We make small motors and moulded gear drives for appliance brands, and want a complete product of our own.
We need a robot vacuum that also wipes hard floors, with a dock that empties and recharges it in homes where nobody tends it for weeks.

1. Volume: 200,000 sets a year.
2. The robot passes under furniture 110 mm above the floor and through gaps of 390 mm.
3. With the robot parked, the set stands within 400 mm width, 500 mm depth and 480 mm height. It weighs at most 9 kg.
4. The robot's suction is 7000 Pa. It holds 350 ml of dirt and 300 ml of water.
5. On carpet, the wet cloth stays at least 5 mm above the floor.
6. It drives at 0.25 m/s or more, crosses door sills of 20 mm and enters its dock unaided.
7. It runs 30 minutes with suction and every drive at full load, then recharges unaided.
8. The dock empties the robot into our 4 litre dust bag. The bag's card collar is 80 x 40 x 2 mm with a 30 mm hole. Sealed suction is 0.2 bar, from 650 W at 230 V.
9. The mains cord ends in an IEC 60320 C17 connector. The dock is double insulated, and plastics that carry mains parts meet UL 94 V-0.
10. Wheels, brushes and wiping are driven by our brushed motors: 2.3 mm shaft, 10 mm boss, two M2.5 holes 16 mm apart. The 27.7 mm can gives 8 mN m at 9500 rpm, the flat 32 mm can 1.5 mN m at 6000 rpm.
11. The user clears hair from the main brush without tools. A clog in the dock is reached with one screwdriver.
12. We have no two-shot presses and no series milling or turning. Assembly is hand work at benches, without adjustment.

The designer's answer:

**What the home and the dock ask**

The robot is budgeted at 3.7 kg and carries 0.45 kg of dirt and water. On the ramp, which rises at up to 8.2 degrees, it needs 4.15 kg x 9.81 x sin 8.2° = 5.8 N, or 0.10 N m at each 70 mm wheel.

The dock's vacuum is the larger load. Over a bag chamber of about 267 x 164 mm, 0.2 bar pulls the hood down with about 860 N. A set under 9 kg has to carry that with ribs, not thick walls.

**Where things go**

| Choice | Taken | Weighed against it | Why the other loses |
|---|---|---|---|
| Tower | Over the robot's nose | Behind the robot | 350 + 191 = 541 mm deep; the limit is 500 |
| Emptying port | In the belly, under the bin | In the robot's side | The duct must cross a wheel well or a mop drive |
| Wheel reduction | Three spur stages | One worm stage, 55:1 | About 0.2 N m instead of 0.33, and it can't be pushed by hand |
| Raising the wet pads | Reversing the mop motor | A lift motor for each pad | Two more motors, bridges and plugs to fit by hand |

The wheels stand almost on the robot's centre line, so it turns on the spot. The roller lies between them, the bin behind it and the battery ahead. Two spinning pads fill the rear under the water tank. Parked nose first, the robot keeps its wet pads outside the tower.

A steel weight of 250 g in the nose gives 0.25 x 9.81 x 116 = 280 N mm about the axle. That offsets most of the full tank's 320 N mm.

**Six drives from one motor face**

All six motors seat on the same boss and two screws. Wheels, roller and side brush share one pinion and one first cluster.

| Axis | Needs | Reduction | Gives |
|---|---|---|---|
| Wheel | 0.10 N m on the ramp | 53.9:1 | 0.33 N m, held to 0.3 m/s |
| Mop | 3.0 N of spring and weight x 1.0 x 47 mm = 0.14 N m | 55:1, worm | 0.2 N m |
| Roller | 2 N of carpet drag x 18 mm = 0.04 N m | 7.3:1 | 0.05 N m |
| Side brush | 0.3 N x 84 mm = 0.025 N m | 39.8:1 | 0.04 N m |

The friction and drag values are assumptions to be tested. Wheel, roller and mop outputs run in ball bearings, the slow side brush in two sintered bushes. Each wheel's gear case is also its swing arm, with 30 mm of drop.

**One motor spins and lifts a pad**

The mop gear carries two helical ramps, and a cross pin in the spindle rides on them. Backward, a wrap spring holds the spindle still and the ramps lift it 7 mm. Forward, the pad comes down and the gear's posts drive the pin. At the top the pad's spring pushes with about 5.8 N, so the ramp needs 5.8 x 21.2 / 2π = 20 N mm. Weight and friction raise that to an estimated 27, against an estimated 67 that the wrap spring holds.

**Getting the dirt out**

Dirt passes from the roller through a rubber bellows into the bin; a filter stands at the bin's rear and the fan lies behind it. The bellows lets the roller unit float on the floor.

At the dock, rails 8 mm clear of the tyres at their mouth close to 1 mm, and fins stop the wheels. The seal's lip stands 10.6 mm above the deck against a port 10 mm up, and folds flat as the robot drives over it. Vacuum opens a silicone flap in the bin's floor and draws the dirt through a duct and riser into the bag.

The hood's floor is 3 mm thick with ribs 16 mm high every 40 mm. One rib with its strip carries 0.8 N/mm over 164 mm. That is 2700 N mm, or about 17 MPa at the rib's edge. Without the rib, the same strip of 40 x 3 mm would see 2700 / 60 = 45 MPa.

**Pieces at 200,000 a year**

| Pieces | Material | Process | What it asks of the shape |
|---|---|---|---|
| Robot skin, chassis, gear cases, bin, tank, hood top | ABS | Injection moulding | Walls mostly about 2 mm in the robot and 3 in the dock; 0.6° draft |
| Dock base, tower, rear panel, bag chamber, blower housing and cap | ABS V0 | Injection moulding | Tower and rear panel draw front to back; the bag chamber has ribs against the vacuum |
| Hood, ramp extension, windows, lid hinges | PC | Injection moulding | Windows pass infrared |
| Gears | Acetal, PA6 | Injection moulding | The two alternate, so unlike plastics mesh |
| Tyres, roller sleeve, side brush | TPE | Moulded over an inserted piece | No two-shot press needed |
| Port seal, bellows | EPDM | Rubber moulding | The seal's core draws out of its lip; the bellows' fold draws straight |
| Bin flap, tank plug, blower mount | Silicone, V-0 in the mount | Injection moulding | Stud heads strip out |
| Gaskets, dock filters, mop pads | Foam, felt; V-0 silicone foam in the blower's gasket | Die cutting | Flat outlines |
| Riser, roller tube | ABS | Sawn from extruded tube | Straight and plain |
| Axles | Steel C10C | Cold heading, grinding | Hexagon and knurl, no turning |
| Charging contacts | Phosphor bronze | Stamping, nickel plating | Strip with two bends |

The blower's mount and gasket hold a mains part. Plain TPE and foam would miss V-0 there, so they are of V-0 silicone, solid and foamed. The dock base carries no mains part, but a burning board could drip onto it with nobody at home, so it is of ABS V0 like the tower.

**Bought parts, leads and hoses**

Fan, lidar, pump, sensors, battery, bearings, the mop motors' worms, dock blower and 20 V supply are bought. At full load the robot draws 7.2 A, so eight 18650 cells of 5.2 Ah together last 5.2 / 7.2 = 0.72 h.

The main board lies across the nose, and leads run back along the wheel wells. Those to the swing arms and the floating roller unit end on moving parts and are bent to follow them. Silicone hoses of 2.5 mm bore feed one nozzle above each pad.

**Building and opening it**

The gearboxes are built aside. Those of the mops and the side brush are screwed to the chassis; the wheel modules and the roller unit hang on pivots that collar screws close. Board, lidar, upper shell and bumper follow, then battery and bottom cover. In the dock, all leads are plugged in while the rear panel stands beside the open tower.

The roller's guard unsnaps. The roller swings down 11 degrees and comes out, and its idle end pulls off to free the hair. Six screws open the duct under the dock.

**Check against the brief**

| Need | Verdict |
|---|---|
| 1. Volume | Processes suit it; output to be tested |
| 2. Furniture and gaps | Met: 97 mm high, 102 with the taller bin, for 110; 350 mm across, 366 with the soft side brush, for 390 |
| 3. Space and mass | Size met: 366 x 442 x 431 mm parked for 400 x 500 x 480, side brush included, 58 mm left for the cord's connector; 7.7 kg budgeted for 9, to be weighed |
| 4. Suction | Fan rated 7000 Pa; at the roller to be tested |
| 4. Dirt, 350 ml | Missed: about 320 ml ahead of the filter |
| 4. Water, 300 ml | Tank encloses about 325 ml; must be tilted to fill past the neck, to be tested |
| 5. Cloth above carpet | 7 mm at the spindle; droop at the rim to be tested |
| 6. Speed | Met: 0.3 m/s for 0.25 |
| 6. Sills of 20 mm | Missed for square sills over 14 mm, which meet the bumper's rim; lower and bevelled ones to be tested |
| 6. Entering the dock | Climbing takes 0.10 of 0.33 N m. But as the wheels mount the 7.3° ramp, the pads' rear edge sinks 166 x sin 7.3° = 21 mm, past its 7 mm lift: its drag against the wheels' grip must be worked out before release; homing to be tested |
| 7. Run time | Met by rating: 43 minutes, 34 with the pack worn to 80%, for 30; the 7.2 A to be measured |
| 7. Recharging | 1 A through sprung contacts; to be tested |
| 8. Bag and blower | Chamber of about 4.2 litres for a bag of 4, its filling to be tested; 650 W met by rating; 0.2 bar, and how well it empties the bin, to be tested |
| 9. Mains safety | C18 inlet fits; V0 chosen for the blower's mount and gasket too, but its exhaust filter, which the mains lead crosses, is plain foam and must become V0; insulation to be tested |
| 10. Motors | Met on all six drives by shaft, boss and holes; assumed loads to be tested |
| 11. Hair and clogs | Clogs met: six like screws; hair needs no tools, but the pull that frees the roller's idle end is to be tested |
| 12. Shop limits | No piece needs two-shot moulding, milling or turning; assembly without adjustment to be tried |
| Weeks untended | The bag takes 4 / 0.35 = 11 full bins; wiping ends with the tank's 300 ml, and whether it may pause is to be asked of the buyer |

These weak spots stay open until changed:

- The low bumper rim keeps the skirt close to the floor, at the price of the higher sills. The rim, and the chassis nose, slopes and caster fork's edge behind it, must start above 20 mm; the bumper then misses lower obstacles, and the wheels' grip and torque on such a sill are to be tested. A square 20 mm edge asks 20 N x 31.6 mm = 0.63 N m of each wheel, over its rated 0.33 but within its short peak of 0.8, and a friction of 31.6 / 15 = 2.1, so deeper tread or larger wheels must be worked out first.
- The bin is short of volume because the filter stands inside it. Emptying at the dock doesn't cure that. The missing 30 ml over its plan of 164 x 47 mm takes 3.9 mm, so the bin and the robot's top must rise by 5 mm, to 102 mm. The tank must not grow with them, or its extra water takes weight off the nose; the room under the dock's roof is to be checked.
- The open lid hangs on two slim hinges and is estimated to yield from about 8 N at its edge. A hand easily exceeds that, so they must be thickened.
- The blower housing lies on its deck without a gasket and leaks a little at sealed suction. Its flange must get one.

The model below still has the old rim, nose, caster fork, bin, robot top, lid hinges, blower joint and exhaust filter. I won't release it for tooling until all of them are changed.

design.py (build123d, millimetres) builds the pieces and their assembly, and ends with product, the parts list, where each made piece names the folder of its shop programs. Its other words: bodies: what moves as one, the first standing still; joins: how the copies of a body hold; joints: a tree, each at 0 in the pose drawn; stops: copies that meet at the end of a range; couples: gears, screws, belts and cables; followers: pushed along until they touch; springs: their two ends; cables: drawn only; order: each copy with the way it comes from, and how far; show: about six seconds of the product at work; bends: pressed aside as the other moves; yearly: how many are made in a year; spec: the ratings, loads, sizes and flows of such a product; drives: what moves each axis; tools: tool points with their payload. Part 1 of 5:

FILE: design.py
"""Robot vacuum and mop with its emptying dock.

Robot sizes are in the robot's own frame: x to its right, y forward, z up from the plane of its wheels.
Dock sizes are in the frame of the product.
"""

import math
from functools import cache

from build123d import *


# ---------------------------------------------------------------- moulding and fastening
WALL = 2
DRAFT = 0.6  # degrees
BOSS, PILOT, CLEAR = 6, 2.3, 3.3  # for 2.9 tapping screws
SMALL_BOSS, SMALL_PILOT, SMALL_CLEAR = 4.8, 1.75, 2.5  # for 2.2 tapping screws
GRIP, PIN_GRIP = 0.06, 0.025  # interference of steel in plastic: bearings, thin pins
LAND = 1.4  # the part of a deep seat that has no draft

# ---------------------------------------------------------------- robot: skin
BODY_R, SKIRT_Z, TOP_Z, HEIGHT = 175, 16, 78.5, 97
LID_R, LID_Z = 165, 76.5
DECK_Z = 75.5
SHELL_END, BUMPER_END = -10, -1  # the gap between them on each side
TONGUE_X, TONGUE_TOP, TONGUE_STEPS = (168.2, 170.2), 73.1, ((-6, 26), (2, 44))  # screens each gap: how far forward and how far down
SEAM = ((104, 63), (124, 52))  # the step in the seam between lid and front panel
SEAM_GAP = 0.8
LIDAR = (0, 62)
TURRET_R, TURRET_WELL_R, TURRET_SILL, TURRET_BROW = 37, 46, 80, 89
TURRET_POSTS, TURRET_POST_R = (90, 210, 330), 34.3
TURRET_TRAVEL, TURRET_SPIGOT, CARRIER_Z = 1, 4, (76.3, 77.8)  # the cap gives way rearward onto its switch
TURRET_SWITCH, TURRET_SWITCH_Z, TURRET_FINGER, TURRET_LEVER = (-2.9, 18.75), 67.5, (3, 25.4), 14  # the finger's width and its rear face
KEYS, KEYS_SIZE, KEY_PITCH = (0, 128), (62, 16), 21
TANK_Y, TANK_Z = -71.5, 57
FINGER_NOTCH = (40, 4.4)
SLOT_Z, SLOT_PITCH, SLOT_ROWS, SLOT_H, SLOT_DEPTH = 23.5, 4.4, 7, 1.6, 1.7
SLOT_FIELDS = ((11, 35), (36.3, 66))  # degrees from the tail
SPEAKER_ANGLE, SPEAKER_Z, SPEAKER_SLOTS = 76.6, 38, (11, 18, 22, 18, 11)
SIDE_WINDOW, SIDE_WINDOW_SIZE = (54, 44), (37, 20)  # y and z of the wall sensor's window
FRONT_WINDOW, FRONT_WINDOW_SIZE = (0, 47), (64, 20)

# ---------------------------------------------------------------- robot: chassis
BELLY_Z, FLOOR_Z, FLOOR_TOP = 10, 17, 19
BUMPER_TRAVEL, BUMPER_SWAY = 4, (1.6, 2.4)  # pushed so far sideways, its slots lead it so far back
NOSE_CENTRE, NOSE_R, TAIL_R, WALL_TOP = (0, -BUMPER_TRAVEL), 167, 171.5, 73.35
WELL_Z, WELL_TOP = 56.6, 58.6  # roof over wheel arms and roller
WELL_X, WELL_Y, BAY_Y, MOTOR_BAY_X = (104, 149.5), (-42, 74.5), (-10, 57), 81
BATTERY_BAY, BATTERY_ROOF = (-78.6, 68.5, 59.3, 98.7), 51
BATTERY_SIZE = (135, 38, 38)  # eight 18650 cells, 4S2P
BIN_X, BIN_Y, BIN_TOP, BIN_WALL = 83.5, (-64.7, -14), 74, 1.6
INLET_Z, INLET_SIZE = 38.5, (56, 15)
BIN_INLET_Z, BIN_INLET_SIZE = 40, (56, 18)
BOOT_Z, BOOT_MOUTH, BOOT_FLANGE = 40.5, (75, 34), 4  # the boot's fixed end, level with the middle of the scoop's travel
OUTLET_Z, OUTLET_SIZE = 40, (66, 22)
PORT, PORT_SIZE, PORT_LAND = (-34, -26), (30, 16), (42, 25, 10)  # through which the dock empties the bin; its land is flush with the belly
FLAP_SIZE, FLAP_T, FLAP_HOLE, FLAP_HINGE, FLAP_STUDS = (29, 23, 3), 1.5, (25, 12, 2), -8, [(x, -11.5) for x in (-9, 0, 9)]  # from the middle of the port
FILTER_SIZE = (124, 9, 44)
FAN, FAN_R, FAN_TOP, FAN_OUTLET = (0, -116), 37, 43.8, (-151, -133)
FAN_SCREWS = ((44, -77), (-44, -77), (18, -156.5))
PUMP_ANGLE, PUMP_R, PUMP_EAR, PUMP_Z = 23, 154, 25, 26
NOZZLES = ((104, -129), (-62, -143))
TANK_OUTLET, TANK_FILLER, TANK_GRIP, TANK_VALVE = (2, -165.8), (95, -100), (0, -128), (8, 3)
TANK_PEG, TANK_PEG_SIZE, COUPLING_SCREW, COUPLING_Z = (128, -88), (4, 5), (-7, -165.8), 51
CASTER, CASTER_TRAIL, CASTER_D, CASTER_W, CASTER_TOP = (0, 134), 7, 20, 15, 24
SKID_X, SKID_Z = 64, 15  # slopes that lift the nose over any sill that passes under the bumper
CONTACT, CONTACT_SIZE, CONTACT_Z, CONTACT_T, CONTACT_SCREW_Y = (35, 119), 16, 9.6, 0.4, 105.5
CLIFF_SENSORS, CLIFF_SIZE = ((41, 138, 0), (157.3, 8, 90)), (14, 7)  # x, y, angle
CARPET_SENSOR, CARPET_EAR, CARPET_EAR_Z = (-75, 120), (-7.5, 7.5), 23
WEIGHT_R, WEIGHT_ANGLE, WEIGHT_Z, WEIGHT_SIZE, WEIGHT_SCREW = 145.5, 37, 27, (80, 25, 16), 29  # keeps the nose down when the tank is full and the mops are up
EYE_SCREW, EYE_Z = (25, 152), 39  # obstacle sensor
WALL_SENSOR_SCREW = (156.5, 29)
BUMPER_SWITCH, BUMPER_SWITCH_Z, BUMPER_SWITCH_EAR = (38, 152), 39, 5.6
BUMPER_SPRING_X, BUMPER_SPRING_Z, BUMPER_SPRING_Y = 54, 36, (146, 163)
BUMPER_GUIDE, BUMPER_PAD = (157.5, 38), (16, 160.4)
BUMPER_SCREWS, BUMPER_SCREW_R = (8, 40, 76, 104, 140, 172), 171.2
SHELL_SCREWS = ((92, 69), (137, -36))  # through the roof of the wells
TAIL_SCREW, TAIL_SCREW_Z = (144, -78), 45
COVER_SCREWS = ((95, -22), (-95, -22), (127, 81), (-127, 81), (-98, 108), (-56, 122), (22, 108))
PANEL_SCREWS = ((62, 124), (124, 78), (49, 68))  # the last holds the edge that stops the lid
LIDAR_SCREWS, LIDAR_Z, LIDAR_MOTOR = ((31, 38), (31, 86)), 63, (48, 44)
BOARD_Z, BOARD_T, BOARD_X, BOARD_Y, BOARD_R, BOARD_NOTCH_R = 56, 1.6, 104, 80, 151, 46
BOARD_REAR_SCREW, BOARD_FRONT_SCREW, BOARD_RIB_X = (62, 97), (27, 140), 85
SHIELD_TOP = 65.4
KEY_BOARD_Z, KEY_BOARD_T, KEY_BOARD_SIZE, KEY_SCREW_X = 67.8, 1.2, (84, 18), 38
SOCKETS = {  # on the main board
    "lidar": (48, 85), "right mop": (58, 85), "pump": (66, 85), "fan": (77, 85), "right wheel": (93, 85), "speaker": (98, 93), "wall": (96, 102),
    "right side cliff": (86, 109), "brush": (76, 117), "right front cliff": (56, 127), "right bumper": (46, 132), "keys": (47, 117),
    "left mop": (-48, 85), "roller": (-57, 85), "left wheel": (-93, 85), "left side cliff": (-98, 94), "carpet": (-88, 108),
    "charge": (-76, 117), "left front cliff": (-56, 127), "left bumper": (-46, 132), "obstacle": (-47, 117),
    "right homing": (11, 140), "left homing": (-11, 140), "turret": (-31, 105),
}
BATTERY_SOCKET = (-73.3, 89)  # under the main board: it hangs into the battery's bay
KEY_SOCKET, KEY_TRAVEL = (10.5, -5), 0.3
KEY_FLANGE = (LID_Z - 1.4, LID_Z - 0.25)  # clear of the front panel, so that the strip rests on the switches
HINGE_X, HINGE, HINGE_HALF, LID_OPEN = 66, (74, 74), 7, 100

# ---------------------------------------------------------------- robot: gearing
BACKLASH, SHIFT = 0.2, 0.3  # times the module
MODULES = (0.5, 0.6, 0.8)
PINION_TEETH, FIRST_TEETH, SECOND_TEETH = 12, 44, 46
WHEEL_TEETH, BRUSH_TEETH, IDLER_TEETH, ROLLER_TEETH = 46, 34, 18, 24
WORM_WHEEL_TEETH, MOP_PINION_TEETH, MOP_TEETH, WORM_D = 30, 24, 44, 7
FIRST_STAGE = MODULES[0] * (PINION_TEETH + FIRST_TEETH) / 2
SECOND_STAGE = MODULES[1] * (PINION_TEETH + SECOND_TEETH) / 2
WHEEL_STAGE = MODULES[2] * (PINION_TEETH + WHEEL_TEETH) / 2
BRUSH_STAGE = MODULES[2] * (PINION_TEETH + BRUSH_TEETH) / 2
ROLLER_STAGE = MODULES[1] * (IDLER_TEETH + ROLLER_TEETH) / 2
IDLER_STAGE = MODULES[1] * ((PINION_TEETH + IDLER_TEETH) / 2 + SHIFT)
WHEEL_SPAN = WHEEL_STAGE + SECOND_STAGE + FIRST_STAGE  # from the output to the motor
BRUSH_SPAN = BRUSH_STAGE + SECOND_STAGE + FIRST_STAGE
ROLLER_SPAN = ROLLER_STAGE + IDLER_STAGE + FIRST_STAGE
PLANES = (3, 6.5, 11)  # where the three stages begin, above the motor's face
CASE_DEPTH, ROLLER_CASE_DEPTH = 17, 12
MOTOR_D, MOTOR_L, MOTOR_SHAFT, MOTOR_BOSS, MOTOR_SCREW = 27.7, 37.8, 2.3, 10, 8  # 385 can, two M2.5
GEAR_PIN, PIN_FLOOR = 2, 0.5

# ---------------------------------------------------------------- robot: wheels
WHEEL_D, WHEEL_W, RIM_D, TREAD_LUGS = 70, 20, 62, 18
AXLE, AXLE_D, ARM_X = (-4, 35), 6, 128
AXLE_HEXAGON, AXLE_FLATS, JOURNAL_D = (2.6, 12.8), 5.1, 5  # the hexagon passes through the bearing and drives the gear
ARM_PIVOT, ARM_SWING, ARM_BOSS = (69, 20), 23, (-18, 6)
WHEEL_ROOM = (19.4, 11.6)
WHEEL_CASE_SCREWS = ((-22, 0), (26, -18.5), (26, 18.5), (48, 15.2))
HORN, HORN_FINGER, HORN_SLOT_END = (57, 70.2), (61.4, 66.6), 63.9  # y and z
SPRING_X, SPRING_ANCHOR_Y = 145.5, -30
DROP_SWITCH, DROP_SWITCH_H, LEVER_PIVOT, LEVER_SWING = (135.5, 36.2), 5.8, (-5.4, -5.4), 20  # the finger reaches the lever after 23 of the wheel's 30 mm
SWITCH_PEG = 3.25

# ---------------------------------------------------------------- robot: roller
ROLLER, ROLLER_D, ROLLER_HALF, ROLLER_TUBE, ROLLER_FINS, FIN_TWIST = (16, 18), 36, 78, (20, 16), 6, 30
HOOD_R, HOOD_X, HOOD_Z, SCOOP_X, SCOOP_TOP = 19.5, 82, 6, 33, 50
FLOAT_PIVOT, FLOAT_ARM_X, FLOAT_LIFT, FLOAT_DROP = (51, 22), (59, 65.6), 7, 3  # the floor stops it before its drop: its weight lies on the fins
SQUARE, SQUARE_PLAY, SQUARE_TAPER, ROLLER_TILT = 6.1, 0.5, 12, 11  # the roller swings down about its square to come out
ROLLER_CASE_SCREWS, ROLLER_EARS = ((-4.9, 13.5), (-4.9, -13.5), (34, 14.4), (34, -14.4)), ((20, 17.5), (20, -17.5))
GUARD_Z, GUARD_HOOK_X, GUARD_CATCH_Z = 2.5, 52, 14
GUARD_RAMP = (55.5, 11.2)  # its nose ends above the belly, so that it rides up on sills

# ---------------------------------------------------------------- robot: side brush and mops
BRUSH, BRUSH_ANGLE, BRUSH_ARM, BRUSH_REACH = (107, 96), -17, 56, 84
BRUSH_CASE_ANGLE, BRUSH_CASE_Z, BRUSH_ROOM = 143, 31.5, 14.9
BRUSH_CASE_SCREWS, BRUSH_EARS = ((25, 17.3), (6, -17.3), (45, -17.3)), ((-20.5, 8), (17, -22), (56, -21))
MOP, PAD_D, PAD_T, DISC_D, PAD_LOOPS = (69, -103), 134, 5, 127, 72
MOP_LIFT, MOP_SINK, MOP_RAISED = 7, 1, 3  # its stroke above and below the floor, and how far it is up on the ramp
CAM_ANGLE, CAM_Z = 136, 33  # turn for the whole stroke; height of the cross pin with the pad on the floor
DRAG_WIRE, DRAG_TURNS, DRAG_GRIP, DRAG_TANG, DRAG_GLAND, DRAG_Z = 0.7, 3, 0.3, 8.4, 12.4, 18.2  # wrap spring round the spindle
HOOK_TAPE = (94, 120)
MOP_STAGE = MODULES[2] * (MOP_PINION_TEETH + MOP_TEETH) / 2
WORM_X = MOP_STAGE + (MODULES[1] * WORM_WHEEL_TEETH + WORM_D) / 2
WORM_Z, MOP_MOTOR_Y, MOP_MOTOR_TURN, MOP_CASE_TOP = 37, 13.5, 10, 49.5
MOP_CASE_SCREWS, MOP_EARS, MOP_EAR_Z = ((-15.5, 15.5), (-15.5, -15.5), (49.2, 0)), ((4.5, 26), (29, -17.8)), 26

# ---------------------------------------------------------------- dock
TILT, PARKED_Z = 8.2, 24.5  # how the robot stands on the ramp
DOCK_X, DOCK_FRONT, DOCK_BACK, FRONT_R, BACK_R = 147, 66.5, 258, 48, 40
DOCK_WALL, DOCK_FOOT = 3, 0.5
TOWER_TOP, HOOD_FLOOR, HOOD_TOP, DOCK_HEIGHT, PANEL_SEAM = 327, 358.5, 428, 431, 218
ROOF_Z, ROOF_SLOPE, RECESS_Y, RECESS_R = 191, 24, 141, 35
BAY_BACK, BAY_X, BAY_R, BAY_COVE = 192, 142, 80, 24
LIGHT_Z, LIGHT_SIZE = 219.5, (10, 2.2)
BEACON_Z, BEACON_SIZE, BEACON_SCREW = 97, (120, 38), (30, 70)
HANDLE, HANDLE_SIZE, HANDLE_DEPTH = (0, 162), (110, 18), 16
RAMP_TIP, RAMP_JOINT, RAMP_KNEE, RAMP_R, PLATFORM_Z, KERB_X = -171, -45, 25, 22, 34, 138
TRACK_X, TRACK_PITCH = (98, 134), 14
COLLAR_RIBS = (-60, 0, 60)
RAMP_LUG_X, HUMP_X, HUMP_END = 75, 46, 150
GUIDE_PLAY, GUIDE_H, GUIDE_Y, GUIDE_MOUTH, CHOCK_X = 1, 6, (-43, -22, 12), 8, (112, 122)  # rails that funnel the tyres, and chocks that stop them
MOUND_SIZE, MOUND_H, MOUND_SLOPE = (58, 37, 13), 2, 30  # round the port
RISER, RISER_D, INTAKE_Z = (-68, 216), (36, 33), 300
DUCT_W, DUCT_Z, DUCT_GASKET = 34, 4, (3, 1.5)
DUCT_SCREWS, DUCT_SCREW_Z = ((-7.5, -21), (-75, -4), (-94, 62), (-42, 62), (-94, 212), (-42, 212)), 8
FEET = ((128, -22), (122, 232))
TOWER_SCREWS, CHAMBER_SCREWS = ((100, 192), (100, 248)), ((80, 74.5), (80, 250))
COLLAR_INSET, COLLAR_TOP, CHAMBER_DECK, TUB_X, TUB_Z = 13.5, 357, 343, -32, 192
TUB_RIB, TUB_FLOOR_RIBS, TUB_FLOOR_RIB, HOOD_RIB, HOOD_RIB_PITCH = 7, (115, 148, 181, 214), 14, 16, 40  # for 0.2 bar of vacuum
TUB_RIBS = {"front": (18, 58, 98), "rear": (5, 45, 95), "right": (130, 170, 210), "left": (108, 168)}
DECK_RIB_Y = 186.5  # backs the deck behind the blower
BAG_SENSOR_Z, BAG_SENSOR_D, HOOD_MAGNET, REED_OFFSET = 272.5, 8, (-110, 215), 6
HOOD_SENSOR = (HOOD_MAGNET[0] + REED_OFFSET, HOOD_MAGNET[1])  # the magnet stands over one blade of the reed
BLOWER, BLOWER_EARS, BLOWER_EAR_R, BLOWER_Z = (-83, 138), (52, 128, -54, -126), 51.5, 245
SUPPLY, SUPPLY_SIZE, CONTROL, CONTROL_SIZE, MAINS = (0, 72), (76, 44), (30, 135), (110, 60), (80, 66)  # x and z
STANDOFF_Y, INLET_BODY, INLET_SCREW = 247.5, (19.5, 27.5), 20
DOCK_SOCKETS = {"mains": (38, -22), "supply in": (20, -22), "blower": (36, 21), "supply out": (-39, -23), "contacts": (-26, -23), "beacon": (-49, -2), "light": (-42, 24),
                "bag": (-33, 24), "hood": (-24, 24)}
LEAF_T, LEAF_W, LEAF_FOOT, LEAF_Z, LEAF_RISE, LEAF_BEND_R = 0.5, 7, (78, 90), 29, 40, 1.5


# ---------------------------------------------------------------- outlines and features
def at(r, angle, centre=(0, 0)):
    return centre[0] + r * math.cos(math.radians(angle)), centre[1] + r * math.sin(math.radians(angle))


def both(*points):
    """Points and their mirror images on the left side."""
    return [(side * p[0], *p[1:]) for p in points for side in (1, -1)]


def disc(d, centre=(0, 0)):
    with BuildSketch() as outline:
        with Locations(centre):
            Circle(d / 2)
    return outline.face()


def polygon(*corners):
    """Corners (x, y), or (x, y, radius)."""
    area = sum(a[0] * b[1] - a[1] * b[0] for a, b in zip(corners, corners[1:] + corners[:1]))
    with BuildSketch() as outline:
        Polygon(*[c[:2] for c in corners[:: 1 if area > 0 else -1]], align=None)
        for x, y, r in (c for c in corners if len(c) > 2 and c[2]):
            fillet(outline.vertices().sort_by_distance((x, y, 0))[0], r)
    return outline.face()


def rect(x0, x1, y0, y1, r=0):
    return polygon((x0, y0, r), (x1, y0, r), (x1, y1, r), (x0, y1, r))


def tile(centre, wide, long, r=0, angle=0):
    return Pos(*centre) * Rot(0, 0, angle) * rect(-wide / 2, wide / 2, -long / 2, long / 2, r)


def oval(centre, long, wide, angle=0):
    with BuildSketch() as outline:
        with Locations(centre):
            SlotOverall(long, wide, rotation=angle)
    return outline.face()


def hexagon(flats):
    return polygon(*[at(flats / math.sqrt(3), 60 * k) for k in range(6)])


def shape(*parts, less=(), within=None):
    """One outline out of several."""
    with BuildSketch() as outline:
        for part in parts:
            add(part)
        for part in less:
            add(part, mode=Mode.SUBTRACT)
        if within:
            add(within, mode=Mode.INTERSECT)
    return outline.faces().sort_by(SortBy.AREA)[-1]


def lobe(a, ra, b, rb):
    """Two circles and the tangents between them."""
    way = math.degrees(math.atan2(b[1] - a[1], b[0] - a[0]))
    off = math.degrees(math.acos((ra - rb) / math.dist(a, b)))
    with BuildSketch() as outline:
        with BuildLine():
            ThreePointArc(at(ra, way + off, a), at(ra, way + 180, a), at(ra, way - off, a))
            Line(at(ra, way - off, a), at(rb, way - off, b))
            ThreePointArc(at(rb, way - off, b), at(rb, way, b), at(rb, way + off, b))
            Line(at(rb, way + off, b), at(ra, way + off, a))
        make_face()
    return outline.face()


def drafted(outline, z0, z1, draft=DRAFT, on="z"):
    """A prism that has the outline at z0 and narrows toward z1. Along "x" the outline is in y and z, along "y" in x and z."""
    z0, z1 = (-z0, -z1) if on == "y" else (z0, z1)
    solid = Solid.extrude(Pos(0, 0, z0) * outline, (0, 0, z1 - z0))
    if draft:
        sides = [f for f in solid.faces() if abs(f.normal_at().Z) < 0.5]
        solid = solid.draft(sides, Plane((0, 0, z0), z_dir=(0, 0, z1 - z0)), draft)
    return {"x": Plane.YZ, "y": Plane.XZ, "z": Plane.XY}[on].location * solid


def pad(outlines, z0, z1, draft=DRAFT, on="z", mode=Mode.ADD):
    add([drafted(o, z0, z1, draft, on) for o in (outlines if isinstance(outlines, list) else [outlines])], mode=mode)


def pocket(outlines, z0, z1, draft=DRAFT, on="z"):
    """A recess with its mouth at z0 and its floor at z1."""
    pad(outlines, z0, z1, draft, on, Mode.SUBTRACT)


def posts(points, d, z0, z1, draft=DRAFT, on="z"):
    pad([disc(d, p) for p in points], z0, z1, draft, on)


def holes(points, d, z0, z1, draft=0, on="z"):
    pocket([disc(d, p) for p in points], z0, z1, draft, on)


def spun(*profile, centre=(0, 0)):
    """Corners (r, z) or (r, z, radius), revolved about an upright axis."""
    return Pos(*centre) * Solid.revolve(Plane.XZ * polygon(*profile), 360, Axis.Z)


def turned(*profile, centre=(0, 0), mode=Mode.ADD):
    add(spun(*profile, centre=centre), mode=mode)


def seat(d, mouth, floor, centre=(0, 0), lead=0.3, land=None, draft=DRAFT):
    """A bore with a lead-in chamfer; with a land, it is parallel so far from its floor and drafted from there to its mouth."""
    way = math.copysign(1, floor - mouth)
    r = d / 2 + (lean(abs(floor - mouth) - lead - land, draft) if land else 0)
    knee = [(d / 2, floor - way * land)] if land else []
    turned((0, mouth), (r + lead, mouth), (r, mouth + way * lead), *knee, (d / 2, floor), (0, floor), centre=centre, mode=Mode.SUBTRACT)


def waisted(d, ends, middle, centre=(0, 0)):
    """A through bore that is cored from both ends and has its land in the middle."""
    for end in ends:
        seat(d, end, middle, centre, land=LAND / 2)


def block(x0, x1, y0, y1, z0, z1, mode=Mode.ADD):
    pad(rect(x0, x1, y0, y1), z0, z1, 0, mode=mode)


def cradle(centre, d, way):
    """A slot with a round end for a pin, open downward (-1) or upward (1)."""
    return oval((centre[0], centre[1] + way * 10), 20 + d, d, 90)


def swung(point, pivot, angle):
    """A point turned about a pivot, in the plane."""
    way = math.degrees(math.atan2(point[1] - pivot[1], point[0] - pivot[0]))
    return at(math.dist(point, pivot), way + angle, pivot)


def flared(outline, *sections):
    """A body through an outline that has grown by so much at each (z, by)."""
    return Solid.make_loft([(Pos(0, 0, z) * outline(by)).outer_wire() for z, by in sections], True)


def mirrored(part, about):
    with BuildPart() as image:
        mirror(part, about=about)
    return image.part


def lean(height, draft=DRAFT):
    """What a wall loses to its draft over this height."""
    return height * math.tan(math.radians(draft))


def gear_outline(module, teeth, shift=0.0):
    """Involute teeth of 20 degrees, with a tooth on +x."""
    pitch, pressure = module * teeth / 2, math.radians(20)
    base, tip, root = pitch * math.cos(pressure), pitch + module * (1 + shift), pitch - module * (1.25 - shift)
    involute = lambda a: math.tan(a) - a
    thick = module * (math.pi / 2 + 2 * shift * math.tan(pressure) - BACKLASH / 2)
    half = lambda r: math.degrees(thick / 2 / pitch + involute(pressure) - involute(math.acos(min(base / r, 1))))
    flank = root, (max(base, root) + pitch + module * shift) / 2 + 0.2 * module, tip
    with BuildSketch() as outline:
        with BuildLine():
            for a in (360 / teeth * k for k in range(teeth)):
                ThreePointArc(*[at(r, a - half(r)) for r in flank])
                Line(at(tip, a - half(tip)), at(tip, a + half(tip)))
                ThreePointArc(*[at(r, a + half(r)) for r in flank[::-1]])
                Line(at(root, a + half(root)), at(root, a + 360 / teeth - half(root)))
        make_face()
    return outline.face()


# ---------------------------------------------------------------- gears
def pinion_outline(module, teeth=PINION_TEETH, shift=SHIFT):
    return Rot(0, 0, 180 / teeth) * gear_outline(module, teeth, shift)


@cache
def make_pinion():
    with BuildPart() as gear:
        pad(pinion_outline(MODULES[0]), PLANES[0] - 0.4, PLANES[0] + 4.4, 0)
        seat(MOTOR_SHAFT - GRIP, PLANES[0] - 0.4, PLANES[0] + 4.4)
    return gear.part


@cache
def make_first_cluster():
    with BuildPart() as gear:
        pad(gear_outline(MODULES[0], FIRST_TEETH, -SHIFT), PLANES[0], PLANES[0] + 3, 0)
        pad(pinion_outline(MODULES[1]), PLANES[0] + 3, PLANES[2], 0)
        seat(GEAR_PIN + 0.12, PLANES[0], PLANES[2])
    return gear.part


@cache
def make_second_cluster():
    with BuildPart() as gear:
        pad(gear_outline(MODULES[1], SECOND_TEETH, -SHIFT), PLANES[1], PLANES[1] + 4, 0)
        pad(pinion_outline(MODULES[2]), PLANES[1] + 4, CASE_DEPTH - 0.4, 0)
        pocket(shape(disc(21), less=[disc(6)]), PLANES[1], PLANES[1] + 1.8, 5)  # web
        seat(GEAR_PIN + 0.12, PLANES[1], CASE_DEPTH - 0.4)
    return gear.part


def output_wheel(teeth, hub):
    """The last wheel of a train: rim and web."""
    pad(gear_outline(MODULES[2], teeth, -SHIFT), PLANES[2], PLANES[2] + 5, 0)
    pocket(shape(disc(MODULES[2] * teeth - 7), less=[disc(hub)]), PLANES[2], PLANES[2] + 2.6, 5)


@cache
def make_wheel_gear():
    with BuildPart() as gear:
        output_wheel(WHEEL_TEETH, 11)
        turned((0, 2.1), (4, 2.1), (4.1, 3), (5.3, 3), (5.45, 14), (3.6, 14), (3.6, 16.4), (0, 16.4))  # hub between the bearings
        pocket(hexagon(AXLE_FLATS + 0.12), 2.1, AXLE_HEXAGON[1] + 0.2, 0.5)  # tight on the axle's hexagon at its floor
        seat(AXLE_D, 2.1, AXLE_HEXAGON[0])
        seat(JOURNAL_D - GRIP, AXLE_HEXAGON[1] + 0.2, 16.4)
    return gear.part


@cache
def make_brush_gear():
    with BuildPart() as gear:
        output_wheel(BRUSH_TEETH, 7)
        turned((0, 2.6), (2.65, 2.6), (2.95, 2.9), (2.95, 6.2), (3.4, 6.2), (3.5, 16.3), (2.95, 16.3), (2.95, 22), (0, 22))  # journals
        pad(Rot(0, 0, BRUSH_CASE_ANGLE - BRUSH_ANGLE) * hexagon(5.04), 22, 26)  # drives the brush
        holes([(0, 0)], SMALL_PILOT, 26, 17)
        holes([(0, 0)], 2.4, 2.6, 15, DRAFT)
    return gear.part


@cache
def make_idler():
    with BuildPart() as gear:
        pad(gear_outline(MODULES[1], IDLER_TEETH), PLANES[1], PLANES[1] + 4, 0)
        posts([(0, 0)], 3.6, PLANES[1], PLANES[1] - 0.35, 0)  # thrust collar: the cluster's face keeps the idler on its pin
        seat(GEAR_PIN + 0.12, PLANES[1] + 4, PLANES[1] - 0.35)
    return gear.part


@cache
def make_roller_gear():
    journal, socket = JOURNAL_D / 2 + 0.02, lambda by: tile((0, 0), SQUARE + SQUARE_PLAY + 2 * by, SQUARE + SQUARE_PLAY + 2 * by, 0.6 + by)
    with BuildPart() as gear:
        pad(pinion_outline(MODULES[1], ROLLER_TEETH, 0), PLANES[1] + 4, PLANES[1])
        turned((0, -2.2), (5.6, -2.2), (5.98, -1.8), (6.02, 0), (6.02, 2.5), (6.25, 2.5), (6.38, PLANES[1]), (3.2, PLANES[1]), (3.2, 11.4), (journal, 11.4), (journal, 14.2), (journal - 0.3, 14.5), (0, 14.5))
        pocket(socket(0), -0.2, 7.5)  # socket for the roller's square
        add(flared(socket, (-2.2, lean(2, SQUARE_TAPER)), (-0.2, 0)), mode=Mode.SUBTRACT)
        holes([(0, 0)], 1.8, 14.5, 9, DRAFT)
    return gear.part


# ---------------------------------------------------------------- gear cases
def case_walls(room, span, depth, screws):
    """Floor, wall and screw bosses of a case whose output lies at the origin and whose motor seats under the floor."""
    pad(lobe((0, 0), room[0] + 2.2, (span, 0), room[1] + 2.2), 0, depth)
    posts(screws, SMALL_BOSS + 0.2, 0, depth)
    pocket(lobe((0, 0), room[0] + 0.2, (span, 0), room[1] + 0.2), depth, WALL)
    holes(screws, SMALL_PILOT, depth, 0, 0.5)
    seat(MOTOR_BOSS + 0.1, 0, WALL, (span, 0))
    holes([(span, MOTOR_SCREW), (span, -MOTOR_SCREW)], 2.8, 0, WALL)


def pin_bosses(*pins):
    """Each (x, top): a boss that takes a pressed pin and carries its gear."""
    for x, top in pins:
        posts([(x, 0)], 4.6, WALL, top)
        seat(GEAR_PIN - PIN_GRIP, top, PIN_FLOOR, (x, 0), 0.2, GEAR_PIN)


def cover_plate(room, span, depth, screws, *more):
    """The cover with a lip that locates it in the case."""
    rim = lambda by: lobe((0, 0), room[0] + by, (span, 0), room[1] + by)
    pad(shape(rim(2.2), *[disc(SMALL_BOSS + 0.6, p) for p in screws], *more), depth, depth + WALL, 0)
    pad(shape(rim(0.05), less=[rim(-1.1)], within=rect(span - 3, span + 20, -20, 20)), depth, depth - 2, 0)
    holes(screws, SMALL_CLEAR, depth, depth + WALL)


def pin_sockets(depth, *pins):
    """Each (x, low): a boss in the cover that steadies a pin and keeps its gear down."""
    for x, low in pins:
        posts([(x, 0)], 4.6, depth + WALL + 0.4, low)
        seat(GEAR_PIN + 0.05, low, depth + 1.6, (x, 0), 0.2)


def on_arm(point):
    return point[0] - AXLE[0], point[1] - AXLE[1]


HORN_OUTLINE = ((44, 46), (HORN[0], 66), (HORN[0], 72.8), (63.5, 72.8), (63.5, 58), (61, 42))


@cache
def make_right_wheel_case():
    pivot = on_arm(ARM_PIVOT)
    with BuildPart() as case:
        pad(lobe((WHEEL_SPAN + 4, -2), 9, pivot, 3.9), 0, WALL, 0)  # arm to the pivot
        pad(lobe((WHEEL_SPAN + 9, -7), 1, pivot, 1), WALL, ARM_BOSS[1])
        case_walls(WHEEL_ROOM, WHEEL_SPAN, CASE_DEPTH, WHEEL_CASE_SCREWS)
        pin_bosses((WHEEL_STAGE, PLANES[1] - 0.2), (WHEEL_STAGE + SECOND_STAGE, PLANES[0] - 0.2))
        for end in ARM_BOSS:
            posts([pivot], 8, 0, end)
        waisted(4 - 1.5 * GRIP, ARM_BOSS, sum(ARM_BOSS) / 2, pivot)
        posts([(0, 0)], 17, 0, -4.2)  # seat of the 686 bearing
        seat(13 - GRIP, WALL, -3, land=LAND, draft=1)
        holes([(0, 0)], 11, -3, -4.2, 5)
    return case.part


@cache
def make_right_wheel_cover():
    with BuildPart() as cover:
        cover_plate(WHEEL_ROOM, WHEEL_SPAN, CASE_DEPTH, WHEEL_CASE_SCREWS, polygon(*map(on_arm, HORN_OUTLINE)))
        pin_sockets(CASE_DEPTH, (WHEEL_STAGE, CASE_DEPTH - 0.2), (WHEEL_STAGE + SECOND_STAGE, PLANES[2] + 0.2))
        posts([(0, 0)], 13.6, 16.5, 20.7)  # seat of the MR105 bearing
        seat(10 - GRIP, 16.5, 19.5)
        holes([(0, 0)], 8.6, 19.5, 19.7)
        posts([on_arm(HORN_FINGER)], 3.8, CASE_DEPTH, 1)  # presses the drop switch at the end of the drop
        holes([on_arm((HORN[0] + 2.6, HORN[1]))], 2, CASE_DEPTH, CASE_DEPTH + WALL)  # eye for the spring's hook
    return cover.part


@cache
def make_left_wheel_case():
    return mirrored(make_right_wheel_case(), Plane.XZ)


@cache
def make_left_wheel_cover():
    return mirrored(make_right_wheel_cover(), Plane.XZ)


@cache
def make_brush_case():
    with BuildPart() as case:
        pad([lobe(ear, 3.4, (min(max(ear[0], 0), BRUSH_SPAN), 0), 7) for ear in BRUSH_EARS], 0, WALL, 0)
        case_walls((BRUSH_ROOM, BRUSH_ROOM), BRUSH_SPAN, CASE_DEPTH, BRUSH_CASE_SCREWS)
        pin_bosses((BRUSH_STAGE, PLANES[1] - 0.2), (BRUSH_STAGE + SECOND_STAGE, PLANES[0] - 0.2))
        posts([(0, 0)], 13.6, WALL, 6)  # seat of the upper bush
        seat(10 - GRIP, 6, WALL, land=LAND)
        holes(BRUSH_EARS, CLEAR, 0, WALL)
    return case.part


@cache
def make_brush_cover():
    with BuildPart() as cover:
        cover_plate((BRUSH_ROOM, BRUSH_ROOM), BRUSH_SPAN, CASE_DEPTH, BRUSH_CASE_SCREWS)
        pin_sockets(CASE_DEPTH, (BRUSH_STAGE, CASE_DEPTH - 0.2), (BRUSH_STAGE + SECOND_STAGE, PLANES[2] + 0.2))
        posts([(0, 0)], 13.6, 16.5, 21.5)  # seat of the sintered bush
        seat(10 - GRIP, 16.5, 20.5, land=LAND)
        holes([(0, 0)], 7, 20.5, 21.5)
    return cover.part


ROLLER_ROOM = (11.7, 11.7)


@cache
def make_roller_case():
    with BuildPart() as case:
        pad([lobe(ear, 2.9, (ear[0], 0), 6) for ear in ROLLER_EARS], 0, WALL, 0)
        case_walls(ROLLER_ROOM, ROLLER_SPAN, ROLLER_CASE_DEPTH, ROLLER_CASE_SCREWS)
        pin_bosses((ROLLER_STAGE + IDLER_STAGE, PLANES[0] - 0.2))
        posts([(0, 0)], 21, 0, -2.5)  # seat of the 6701 bearing, and pilot in the housing
        posts([(0, 0)], 20.6, WALL, 2.5, 5)
        seat(18 - GRIP, 2.5, -1.5, land=LAND)
        holes([(0, 0)], 16.2, -1.5, -2.5, 5)
        holes(ROLLER_EARS, SMALL_CLEAR, 0, WALL)
    return case.part


@cache
def make_roller_cover():
    with BuildPart() as cover:
        cover_plate(ROLLER_ROOM, ROLLER_SPAN, ROLLER_CASE_DEPTH, ROLLER_CASE_SCREWS)
        pin_sockets(ROLLER_CASE_DEPTH + 1, (ROLLER_STAGE + IDLER_STAGE, PLANES[2] + 0.2))
        posts([(ROLLER_STAGE, 0)], 5.4, ROLLER_CASE_DEPTH, 17.6)  # the idler's pin stands in the cover alone
        posts([(ROLLER_STAGE, 0)], 4.6, ROLLER_CASE_DEPTH, PLANES[1] + 4.2)
        seat(GEAR_PIN - PIN_GRIP, PLANES[1] + 4.2, 16.4, (ROLLER_STAGE, 0), 0.2)
        posts([(0, 0)], 13.6, 11.5, 15.9)  # seat of the MR105 bearing
        seat(10 - GRIP, 11.5, 14.5)
        holes([(0, 0)], 8.6, 14.5, 14.8)
    return cover.part


# ---------------------------------------------------------------- wheels and caster
WHEEL_FACE = -1 - WHEEL_W  # its inboard face, from the arm's floor


@cache
def make_wheel():
    rim, face = RIM_D / 2, WHEEL_FACE
    with BuildPart() as wheel:
        turned((0, face), (rim - 0.25, face), (rim, -1), (rim - 2, -1), (rim - 2.25, face + WALL), (5.6, face + WALL), (5.4, -5), (0, -5))
        pad([Rot(0, 0, 60 * k) * rect(5, rim - 2, -0.7, 0.7) for k in range(6)], face + WALL, -8)  # spokes
        waisted(AXLE_D - GRIP, (face, -5), face + 8)
    return wheel.part


@cache
def make_tyre():
    middle, pitch = WHEEL_FACE + WHEEL_W / 2, 360 / TREAD_LUGS
    lug = shape(polygon(at(30, -pitch * 0.33), at(40, -pitch * 0.22), at(40, pitch * 0.22), at(30, pitch * 0.33)), within=disc(WHEEL_D))
    with BuildPart() as tyre:
        pad(disc(WHEEL_D - 3.6), WHEEL_FACE, -1, 0)
        for end, stagger in ((WHEEL_FACE, 0), (-1, 0.5)):
            pad([Rot(0, 0, pitch * (k + stagger)) * lug for k in range(TREAD_LUGS)], middle, end, 0)
        turned((0, WHEEL_FACE), (RIM_D / 2 - 0.25, WHEEL_FACE), (RIM_D / 2, -1), (0, -1), mode=Mode.SUBTRACT)
    return tyre.part


AXLE_HEAD, AXLE_END = (4.5, WHEEL_FACE - 1.8), 19.4
AXLE_KNURL = (WHEEL_FACE + 2, -6)  # for the wheel


@cache
def make_axle():
    r, journal = AXLE_D / 2, JOURNAL_D / 2
    with BuildPart() as axle:
        turned((0, AXLE_HEAD[1]), (*AXLE_HEAD, 0.5), (AXLE_HEAD[0], WHEEL_FACE), (r, WHEEL_FACE, 0.2), (r, AXLE_HEXAGON[0]), (journal, AXLE_HEXAGON[0]),
               (journal, AXLE_END - 0.5), (journal - 0.3, AXLE_END), (0, AXLE_END))
        pad(hexagon(AXLE_FLATS), *AXLE_HEXAGON, 0)
    return axle.part


@cache
def make_caster_fork():
    gap = CASTER_W / 2 + 0.3
    with BuildPart() as fork:
        turned((0, CASTER_TOP - 0.5), (20, CASTER_TOP - 0.5, 1), (20.2, SKID_Z), (18.5, SKID_Z), (18.3, CASTER_TOP - 2.5), (0, CASTER_TOP - 2.5))
        skid = polygon((17.5, CASTER_TOP), (17.5, SKID_Z), (3 - CASTER_TRAIL, 6.3), (-3.5 - CASTER_TRAIL, 6.3), (-17.5, SKID_Z), (-17.5, CASTER_TOP))
        for side in (1, -1):  # cheeks
            add(drafted(shape(rect(side * gap, side * (gap + 2.2), -20, 20), within=disc(38.6)), CASTER_TOP - 2.5, 6) & drafted(skid, -12, 12, 0, "x"))
        turned((0, 22), (6, 22), (6, CASTER_TOP), (3.9, CASTER_TOP), (3.8, 36), (3.5, 36.3), (0, 36.3))  # thrust collar and stem
        holes([(0, 0)], PILOT, 36.3, CASTER_TOP - 2.5)
        holes([(-CASTER_TRAIL, CASTER_D / 2)], 3 - GRIP, -11, 11, on="x")
    return fork.part


@cache
def make_caster_roller():
    r, half = CASTER_D / 2, CASTER_W / 2
    with BuildPart() as roller:
        turned((1.6, -half), (3.4, -half), (3.6, -1), (r - 2.2, -1), (r - 2, -half), (r - 0.9, -half), (r, -2), (r, 2), (r - 0.9, half), (r - 2, half), (r - 2.2, 1), (3.6, 1), (3.4, half), (1.6, half))
    return roller.part


# ---------------------------------------------------------------- roller unit
def hood_body(wall):
    """The half-round hood over the roller with the scoop behind it; wall 0 gives the room inside."""
    y, z = ROLLER
    r = HOOD_R + wall
    arch = shape(disc(2 * r, ROLLER), polygon((y - r - 0.25, HOOD_Z), (y + r + 0.25, HOOD_Z), (y + r - 0.01, z + 0.5), (y - r + 0.01, z + 0.5)), within=rect(-50, 80, HOOD_Z, 80))
    scoop = polygon((y - r + 0.1, z), (y + 12, z), (y + 12, z + r - 4), (y - 8, SCOOP_TOP - 1.8 + wall), (y - r + 0.45, SCOOP_TOP - 1.8 + wall))
    with BuildPart() as body:
        pad(arch, -HOOD_X - 5, HOOD_X + 5, 0, "x")
        pad(rect(-HOOD_X + 1.8 - wall, HOOD_X - 1.8 + wall, -50, 80), HOOD_Z, 60, mode=Mode.INTERSECT)
        add(drafted(scoop, -50, 50, 0, "x") & drafted(rect(-SCOOP_X + 1.8 - wall, SCOOP_X - 1.8 + wall, -50, 80), HOOD_Z, 60))
    return body.part


HOOD_REAR, HOOD_FRONT = ROLLER[0] - HOOD_R - 1.8, ROLLER[0] + HOOD_R + 1.8
ROLLER_CASE_X = -HOOD_X - 1
ROLLER_MOUNTS = [(ROLLER[0] - v, ROLLER[1] + u) for u, v in ROLLER_EARS]
FLOAT_LUG = (HOOD_X - 1, 100, 26, 34)
FLOAT_LUG_Z = round(BELLY_Z + WALL + lean(FLOAT_PIVOT[0] - FLOAT_LUG[2], FLOAT_DROP), 2)


def cap_slot():
    y, z = ROLLER
    return polygon((y - 6.17, HOOD_Z), (y + 6.17, HOOD_Z), (y + 5.98, z + 6), (y - 5.98, z + 6))


@cache
def make_roller_housing():
    y, z = ROLLER
    with BuildPart() as housing:
        add(hood_body(1.8))
        pad([rect(x - 5, x + 5, HOOD_REAR - 1.1, HOOD_FRONT + 1.1) for x in (GUARD_HOOK_X, -GUARD_HOOK_X)], HOOD_Z, GUARD_CATCH_Z)  # catches for the guard
        for side in (1, -1):  # arms to the pivot
            arm = rect(side * FLOAT_ARM_X[0], side * (FLOAT_ARM_X[0] + 2.4), HOOD_FRONT - 3, FLOAT_PIVOT[0])
            pad(shape(arm, rect(side * FLOAT_ARM_X[0], side * FLOAT_ARM_X[1], FLOAT_PIVOT[0] - 3.3, FLOAT_PIVOT[0] + 3.3)), FLOAT_PIVOT[1] - 3.4, FLOAT_PIVOT[1] + 3.4)
        for mount in ROLLER_MOUNTS:  # bosses for the gear case
            inward = math.copysign(1, y - mount[0])
            foot = polygon((mount[0] - inward * 2.4, mount[1]), (mount[0] - inward * 2.9, z + 4), (mount[0] + inward * 12, mount[1]))
            pad(shape(disc(SMALL_BOSS, mount), foot), ROLLER_CASE_X, ROLLER_CASE_X + 3.2, 0, "x")
            stem = shape(disc(SMALL_BOSS, mount), polygon((mount[0] - 2.39, mount[1]), (mount[0] - 2.6, z + 6), (mount[0] + 2.6, z + 6), (mount[0] + 2.39, mount[1])))
            add(drafted(stem, ROLLER_CASE_X + 3, ROLLER_CASE_X + 8, 0, "x") & drafted(rect(-100, ROLLER_CASE_X + 7.3, -50, 80), z, 60))
        pad(rect(*FLOAT_LUG), FLOAT_LUG_Z, FLOAT_LUG_Z + 2.6, 0)  # drops on the bottom cover when the robot is lifted
        add(hood_body(0), mode=Mode.SUBTRACT)
        pocket(shape(cradle(ROLLER, 21.2, -1)), -HOOD_X - 2, -HOOD_X + 3, 0, "x")  # for the gear case's pilot
        pocket(cap_slot(), HOOD_X - 3, HOOD_X + 1, 0, "x")
        pocket(tile((0, INLET_Z), *INLET_SIZE, 3), HOOD_REAR - 1, HOOD_REAR + 2.6, 0, "y")
        holes(ROLLER_MOUNTS, SMALL_PILOT, ROLLER_CASE_X, ROLLER_CASE_X + 5.8, on="x")
        for side in (1, -1):
            holes([FLOAT_PIVOT], 3 - PIN_GRIP, side * FLOAT_ARM_X[1], side * FLOAT_ARM_X[0], on="x")
    return housing.part


GUARD_EDGE, GUARD_T = (HOOD_REAR - 2.9, HOOD_FRONT + 2.9), 1.8
GUARD_HOOKS = [(x, edge, way) for edge, way in zip(GUARD_EDGE, (1, -1)) for x in (GUARD_HOOK_X, -GUARD_HOOK_X)]

def under_barbs():
    """The windows that the barbs are moulded through; each barb bears at 45 degrees and lets go at about 12 N."""
    ramp = lambda edge, way: polygon((edge, GUARD_Z), (edge + way * 4, GUARD_Z), (edge + way * 4, GUARD_CATCH_Z + 2.3), (edge, GUARD_CATCH_Z - 1.7))
    return [drafted(rect(x - 4.5, x + 4.5, edge + way * 1.4, edge + way * 3.2), GUARD_Z, GUARD_CATCH_Z + 3) & drafted(ramp(edge, way), x - 5, x + 5, 0, "x") for x, edge, way in GUARD_HOOKS]


@cache
def make_roller_guard():
    y, top = ROLLER[0], GUARD_Z + GUARD_T
    (rear, front), (nose, nose_z) = GUARD_EDGE, GUARD_RAMP
    sole = polygon((rear + 1, GUARD_Z), (front, GUARD_Z), (nose, nose_z), (nose, nose_z + GUARD_T), (front, top), (rear, top), (rear, GUARD_Z + 1))
    plan = polygon((-HOOD_X - 0.4, rear, 4), (HOOD_X + 9, rear, 4), (HOOD_X + 9, y + 14), (HOOD_X + 1, nose, 4), (-HOOD_X - 0.4, nose, 4))  # clear of the side brush
    with BuildPart() as guard:
        add(drafted(sole, -100, 100, 0, "x") & drafted(plan, 0, 20, 0))
        pad(shape(rect(-HOOD_X, HOOD_X, HOOD_REAR - 0.2, HOOD_FRONT + 0.2), less=[rect(-HOOD_X + 1.5, HOOD_X - 1.5, HOOD_REAR + 1.5, HOOD_FRONT - 1.5)]), top, HOOD_Z, 1)
        pad(rect(HOOD_X - 1.6, HOOD_X + 0.3, y - 5.5, y + 5.5), top, ROLLER[1] - 6)  # holds the bearing cap up
        pad(rect(HOOD_X + 7.45, HOOD_X + 8.9, y - 5, y + 5), top, ROLLER[1])  # and in
        pocket(rect(-ROLLER_HALF - 1, ROLLER_HALF + 1, y - 13.5, y + 13.5, 2), top, GUARD_Z, 0)
        for x, edge, way in GUARD_HOOKS:
            hook = polygon(*[(edge + way * dy, z) for dy, z in ((0.1, top), (2.4, top), (2.5, GUARD_CATCH_Z + 1.2), (1.2, GUARD_CATCH_Z + 3.6), (0.3, GUARD_CATCH_Z + 3.6))])
            add(drafted(hook, x - 5, x + 5, 0, "x") & drafted(rect(x - 4, x + 4, -50, 80), top, 20))
        add(under_barbs(), mode=Mode.SUBTRACT)
    return guard.part


LIP_SIZE, LIP_T = (2 * ROLLER_HALF, 5), 1.5


def lip_outline():
    return tile((0, 0), *LIP_SIZE, 1)


@cache
def make_floor_lip():
    with BuildPart() as lip:
        pad(lip_outline(), 0, LIP_T, 0)
    return lip.part


TUBE_HALF = ROLLER_HALF - 1


@cache
def make_roller_tube():
    with BuildPart() as tube:
        pad(shape(disc(ROLLER_TUBE[0]), less=[disc(ROLLER_TUBE[1])]), -TUBE_HALF, TUBE_HALF, 0)
    return tube.part


@cache
def make_roller_sleeve():
    """Moulded over the tube, with fins that meet in a V and sweep toward the middle."""
    fin = polygon((10.6, -0.9), (ROLLER_D / 2 - 0.02, -0.6), (ROLLER_D / 2 - 0.02, 0.6), (10.6, 0.9))
    with BuildPart() as sleeve:
        pad(shape(disc(ROLLER_TUBE[0] + 3), less=[disc(ROLLER_TUBE[0])]), -TUBE_HALF, TUBE_HALF, 0)
        half = Solid.extrude_linear_with_rotation(fin, (0, 0, 0), (0, 0, TUBE_HALF - 1), FIN_TWIST)
        with PolarLocations(0, ROLLER_FINS, 15):
            add(half.fuse(half.mirror(Plane.XY)))
    return sleeve.part


def roller_plug(over, draft=0):
    """Its flange is coned, to clear the housing while the roller swings out."""
    bore, end = (ROLLER_TUBE[1] + over) / 2, TUBE_HALF - ROLLER_HALF
    turned((0, 1.6), (4.5, 1.6), (10.5, 0.2), (10.5, end), (bore, end), (bore - lean(7.5, draft), end - 7.5), (bore - 0.4, end - 8), (bore - 1.8, end - 8), (bore - 1.9, end), (0, -0.4))


SQUARE_Z = (4.8, 6.8, 9)  # where the square bears in its socket, from and to, and its tip


@cache
def make_roller_drive_end():
    square, (_, shoulder, tip) = lambda by: tile((0, 0), SQUARE + 2 * by, SQUARE + 2 * by, 0.8), SQUARE_Z
    with BuildPart() as end:
        roller_plug(-0.06, DRAFT)  # cemented into the tube
        add(flared(square, (1.6, 0), (shoulder, -lean(shoulder - 1.6)), (tip, -lean(tip - shoulder, SQUARE_TAPER))))
        holes([(0, 0)], 2.6, -0.6, tip - 2, DRAFT)
    return end.part


@cache
def make_roller_idle_end():
    with BuildPart() as end:
        roller_plug(1.5 * GRIP)  # pulls off for removing hair; in use the bearing cap traps it
        turned((0, 1.6), (2.92, 1.6), (2.92, 9), (2.5, 9.5), (0, 9.5))
        holes([(0, 0)], 2.4, -0.6, 7.5, DRAFT)
    return end.part


@cache
def make_bearing_cap():
    with BuildPart() as cap:
        pad(tile((0, 0), 11.9, 12, 1), 0, 2.8, 0)
        pad(tile((0, 0), 16, 15, 2), 2.8, 4.4, 0)
        posts([(0, 0)], 9.6, 4.4, 9.4)
        seat(6, 0, 7.9)
    return cap.part


SCOOP_Y, WELL_FACE = HOOD_REAR + 0.3, BIN_Y[1] + 2 - lean(WALL_TOP - BOOT_Z)
BOOT_L = SCOOP_Y - WELL_FACE


def boot_mouth(by):
    return tile((0, BOOT_Z - INLET_Z), BOOT_MOUTH[0] + 2 * by, BOOT_MOUTH[1] + 2 * by, 6 + by)


@cache
def make_suction_boot():
    """A bellows of one deep fold. One flange is bonded to the floating scoop, the other to the wall of the bin's well; the bin presses on its bead."""
    spout = lambda by: tile((0, 0), INLET_SIZE[0] + 2 * by, INLET_SIZE[1] + 2 * by, 3 + by)
    ring = lambda outline, z, by: (Pos(0, 0, z) * outline(by)).outer_wire()
    end, t = BOOT_L, 1.2
    section = [ring(spout, 0, 0), ring(spout, 0, 3.4), ring(spout, t, 3.4), ring(spout, t, t), ring(spout, end - 2, t), ring(spout, end - 2, 1.8), ring(spout, 1.8, 4.6), ring(spout, 1.8, 6.4),
               ring(boot_mouth, end, 0.9), ring(boot_mouth, end, BOOT_FLANGE), ring(boot_mouth, end + t, BOOT_FLANGE), ring(boot_mouth, end + 2.5, BOOT_FLANGE - 1.4),
               ring(boot_mouth, end + 2.5, BOOT_FLANGE - 2.2), ring(boot_mouth, end + t, 0), ring(spout, 3.2, 5.5), ring(spout, end - 0.8, 2.6), ring(spout, end - 0.8, 0)]
    with BuildPart() as boot:
        add(Solid(Shell([face for a, b in zip(section, section[1:] + section[:1]) for face in Shell.make_loft([a, b], True).faces()])).fix())
    return boot.part


# ---------------------------------------------------------------- side brush
BRUSH_Z = (4, 9.3)
ARM_LINE = ((11, 6.2), (BRUSH_ARM - 22, 6.2), (BRUSH_ARM, 2.5))  # r and z of the arm's middle, which dips to the floor
TUFT_ROWS = ((BRUSH_ARM - 7, 3.68, 1.4), (BRUSH_ARM + 7, 1.32, 1.7), (BRUSH_REACH, -0.4, 4))  # r, z, half width; the floor bends the tips up by 1.2
HUB_D, HUB_FLANGE = 10.2, (19.6, 6.3, 8.1)


@cache
def make_tuft():
    with BuildPart() as tuft:
        add(Solid.make_loft([(Plane.YZ.offset(r) * oval((0, z), 2 * wide, 1.6)).outer_wire() for r, z, wide in TUFT_ROWS], True))
    return tuft.part


def tuft_places():
    return [Rot(0, 0, 120 * k) for k in range(3)]


@cache
def make_brush_hub():
    """Takes the gear's hexagon and the screw; the rubber is keyed through the holes of its flange."""
    low, high = BRUSH_Z
    with BuildPart() as hub:
        posts([(0, 0)], HUB_D, low, high, 0)
        posts([(0, 0)], *HUB_FLANGE, 0)
        holes([at(7.4, 60 * k) for k in range(6)], 2.6, *HUB_FLANGE[1:])
        pocket(hexagon(5.1), high, BRUSH_CASE_Z - 26, 0)
        holes([(0, 0)], SMALL_CLEAR, low, high)
    return hub.part


@cache
def make_side_brush():
    low, high = BRUSH_Z
    side = polygon(*[(r, z - 1.9) for r, z in ARM_LINE], *[(r, z + 1.9) for r, z in ARM_LINE[::-1]])
    plan = polygon((11, -2), (BRUSH_ARM - 24, -2), (BRUSH_ARM - 18, -3.6), (BRUSH_ARM, -2.9), (BRUSH_ARM, 2.9), (BRUSH_ARM - 18, 3.6), (BRUSH_ARM - 24, 2), (11, 2))
    arm = drafted(side, -4, 4, 0, "y") & drafted(plan, 0, high, 0)
    with BuildPart() as brush:
        turned((0, high), (12, high, 1), (12.3, low), (10.3, low), (10.2, low + 1), (0, low + 1))
        add([place * arm for place in tuft_places()])
        holes([(0, 0)], HUB_D, low, high)
        add([make_brush_hub(), *[place * make_tuft() for place in tuft_places()]], mode=Mode.SUBTRACT)
    return brush.part


# ---------------------------------------------------------------- mop drives
def mop_room(by):
    return shape(disc(2 * (19.2 + by)), rect(0, WORM_X + 6.8 + by, -11 - by, 11 + by, 2 + by))


MOP_MOTOR_SCREWS = [at(way * MOTOR_SCREW, 90 + MOP_MOTOR_TURN, (WORM_X, WORM_Z)) for way in (1, -1)]


@cache
def make_right_mop_case():
    with BuildPart() as case:
        pad(mop_room(2.4), FLOOR_TOP, MOP_CASE_TOP)
        posts(MOP_CASE_SCREWS, SMALL_BOSS + 0.4, FLOOR_TOP, MOP_CASE_TOP)
        posts(MOP_EARS, 10, FLOOR_TOP, MOP_EAR_Z + WALL)
        block(WORM_X - 7, WORM_X + 6, 12, MOP_MOTOR_Y, FLOOR_TOP, MOP_CASE_TOP)  # the motor's seat
        pocket(mop_room(0.3), MOP_CASE_TOP, FLOOR_TOP + WALL)
        turned((5, FLOOR_Z), (10, FLOOR_Z), (10, FLOOR_TOP), (14, FLOOR_TOP), (13.9, 26.4), (11, 26.4), (10.6, 21), (5, 21))
        seat(24 - GRIP, 26.4, 21.5, land=LAND)  # 6802 bearing
        seat(DRAG_GLAND, 21, DRAG_Z)
        pocket(rect(-DRAG_TANG - 0.4, 0, -1.5 * DRAG_WIRE - 0.15, 0.15 - DRAG_WIRE / 2), 21.5, DRAG_Z, 0)  # holds the drag spring's tang
        holes([(0, 0)], 10.8, FLOOR_Z, DRAG_Z)
        posts([(MOP_STAGE, 0)], 5.4, FLOOR_TOP + WALL, 26.8)
        seat(3 - PIN_GRIP, 26.8, FLOOR_TOP + 1.2, (MOP_STAGE, 0), land=2 * LAND)
        holes(MOP_CASE_SCREWS, SMALL_PILOT, MOP_CASE_TOP, MOP_CASE_TOP - 8, DRAFT)
        holes(MOP_CASE_SCREWS, 2.2, FLOOR_TOP, MOP_CASE_TOP - 10, 0.5)
        holes(MOP_EARS, BOSS + 0.3, FLOOR_TOP, MOP_EAR_Z, DRAFT)
        holes(MOP_EARS, CLEAR, MOP_EAR_Z, MOP_EAR_Z + WALL)
        holes([(WORM_X, WORM_Z)], MOTOR_BOSS + 0.1, MOP_MOTOR_Y, 10, on="y")
        holes(MOP_MOTOR_SCREWS, 2.8, MOP_MOTOR_Y, 10, on="y")
        holes(MOP_MOTOR_SCREWS, 6, -14, -10, on="y")  # for the driver
    return case.part


@cache
def make_right_mop_cover():
    top = MOP_CASE_TOP + 1.8
    with BuildPart() as cover:
        pad(shape(mop_room(2.1), *[disc(SMALL_BOSS + 0.4, p) for p in MOP_CASE_SCREWS]), MOP_CASE_TOP, top, 0)
        pad(shape(disc(38.7), less=[disc(36.3)], within=rect(-30, 12, -30, 30)), MOP_CASE_TOP, MOP_CASE_TOP - 2, 0)
        posts([(0, 0)], 20, MOP_CASE_TOP, 46.5)  # seat of the 688 bearing
        posts([(0, 0)], 20, top, 53.2)
        seat(16 - GRIP, 46.5, 51.5, land=LAND)
        holes([(0, 0)], 13.4, 51.5, 51.9, 5)
        posts([(MOP_STAGE, 0)], 6, MOP_CASE_TOP, WORM_Z + 2.2)
        seat(3.06, WORM_Z + 2.2, MOP_CASE_TOP - 1, (MOP_STAGE, 0), land=LAND)
        holes(MOP_CASE_SCREWS, SMALL_CLEAR, MOP_CASE_TOP, top)
    return cover.part


@cache
def make_left_mop_case():
    return mirrored(make_right_mop_case(), Plane.YZ)


@cache
def make_left_mop_cover():
    return mirrored(make_right_mop_cover(), Plane.YZ)


@cache
def make_worm_wheel():
    with BuildPart() as gear:
        pad(pinion_outline(MODULES[2], MOP_PINION_TEETH, 0), 27, 32.3, 0)
        pad(pinion_outline(MODULES[1], WORM_WHEEL_TEETH, 0), 32.3, WORM_Z + 2, 0)
        pocket(shape(disc(12.6), less=[disc(6.4)]), 27, WORM_Z, 1)
        seat(3.12, 27, WORM_Z + 2)
    return gear.part


CAM_PITCH = (MOP_LIFT + MOP_SINK) * 360 / CAM_ANGLE
CAM_TURNED = (MOP_RAISED + MOP_SINK) * 360 / CAM_PITCH
CAM_TOP = 44
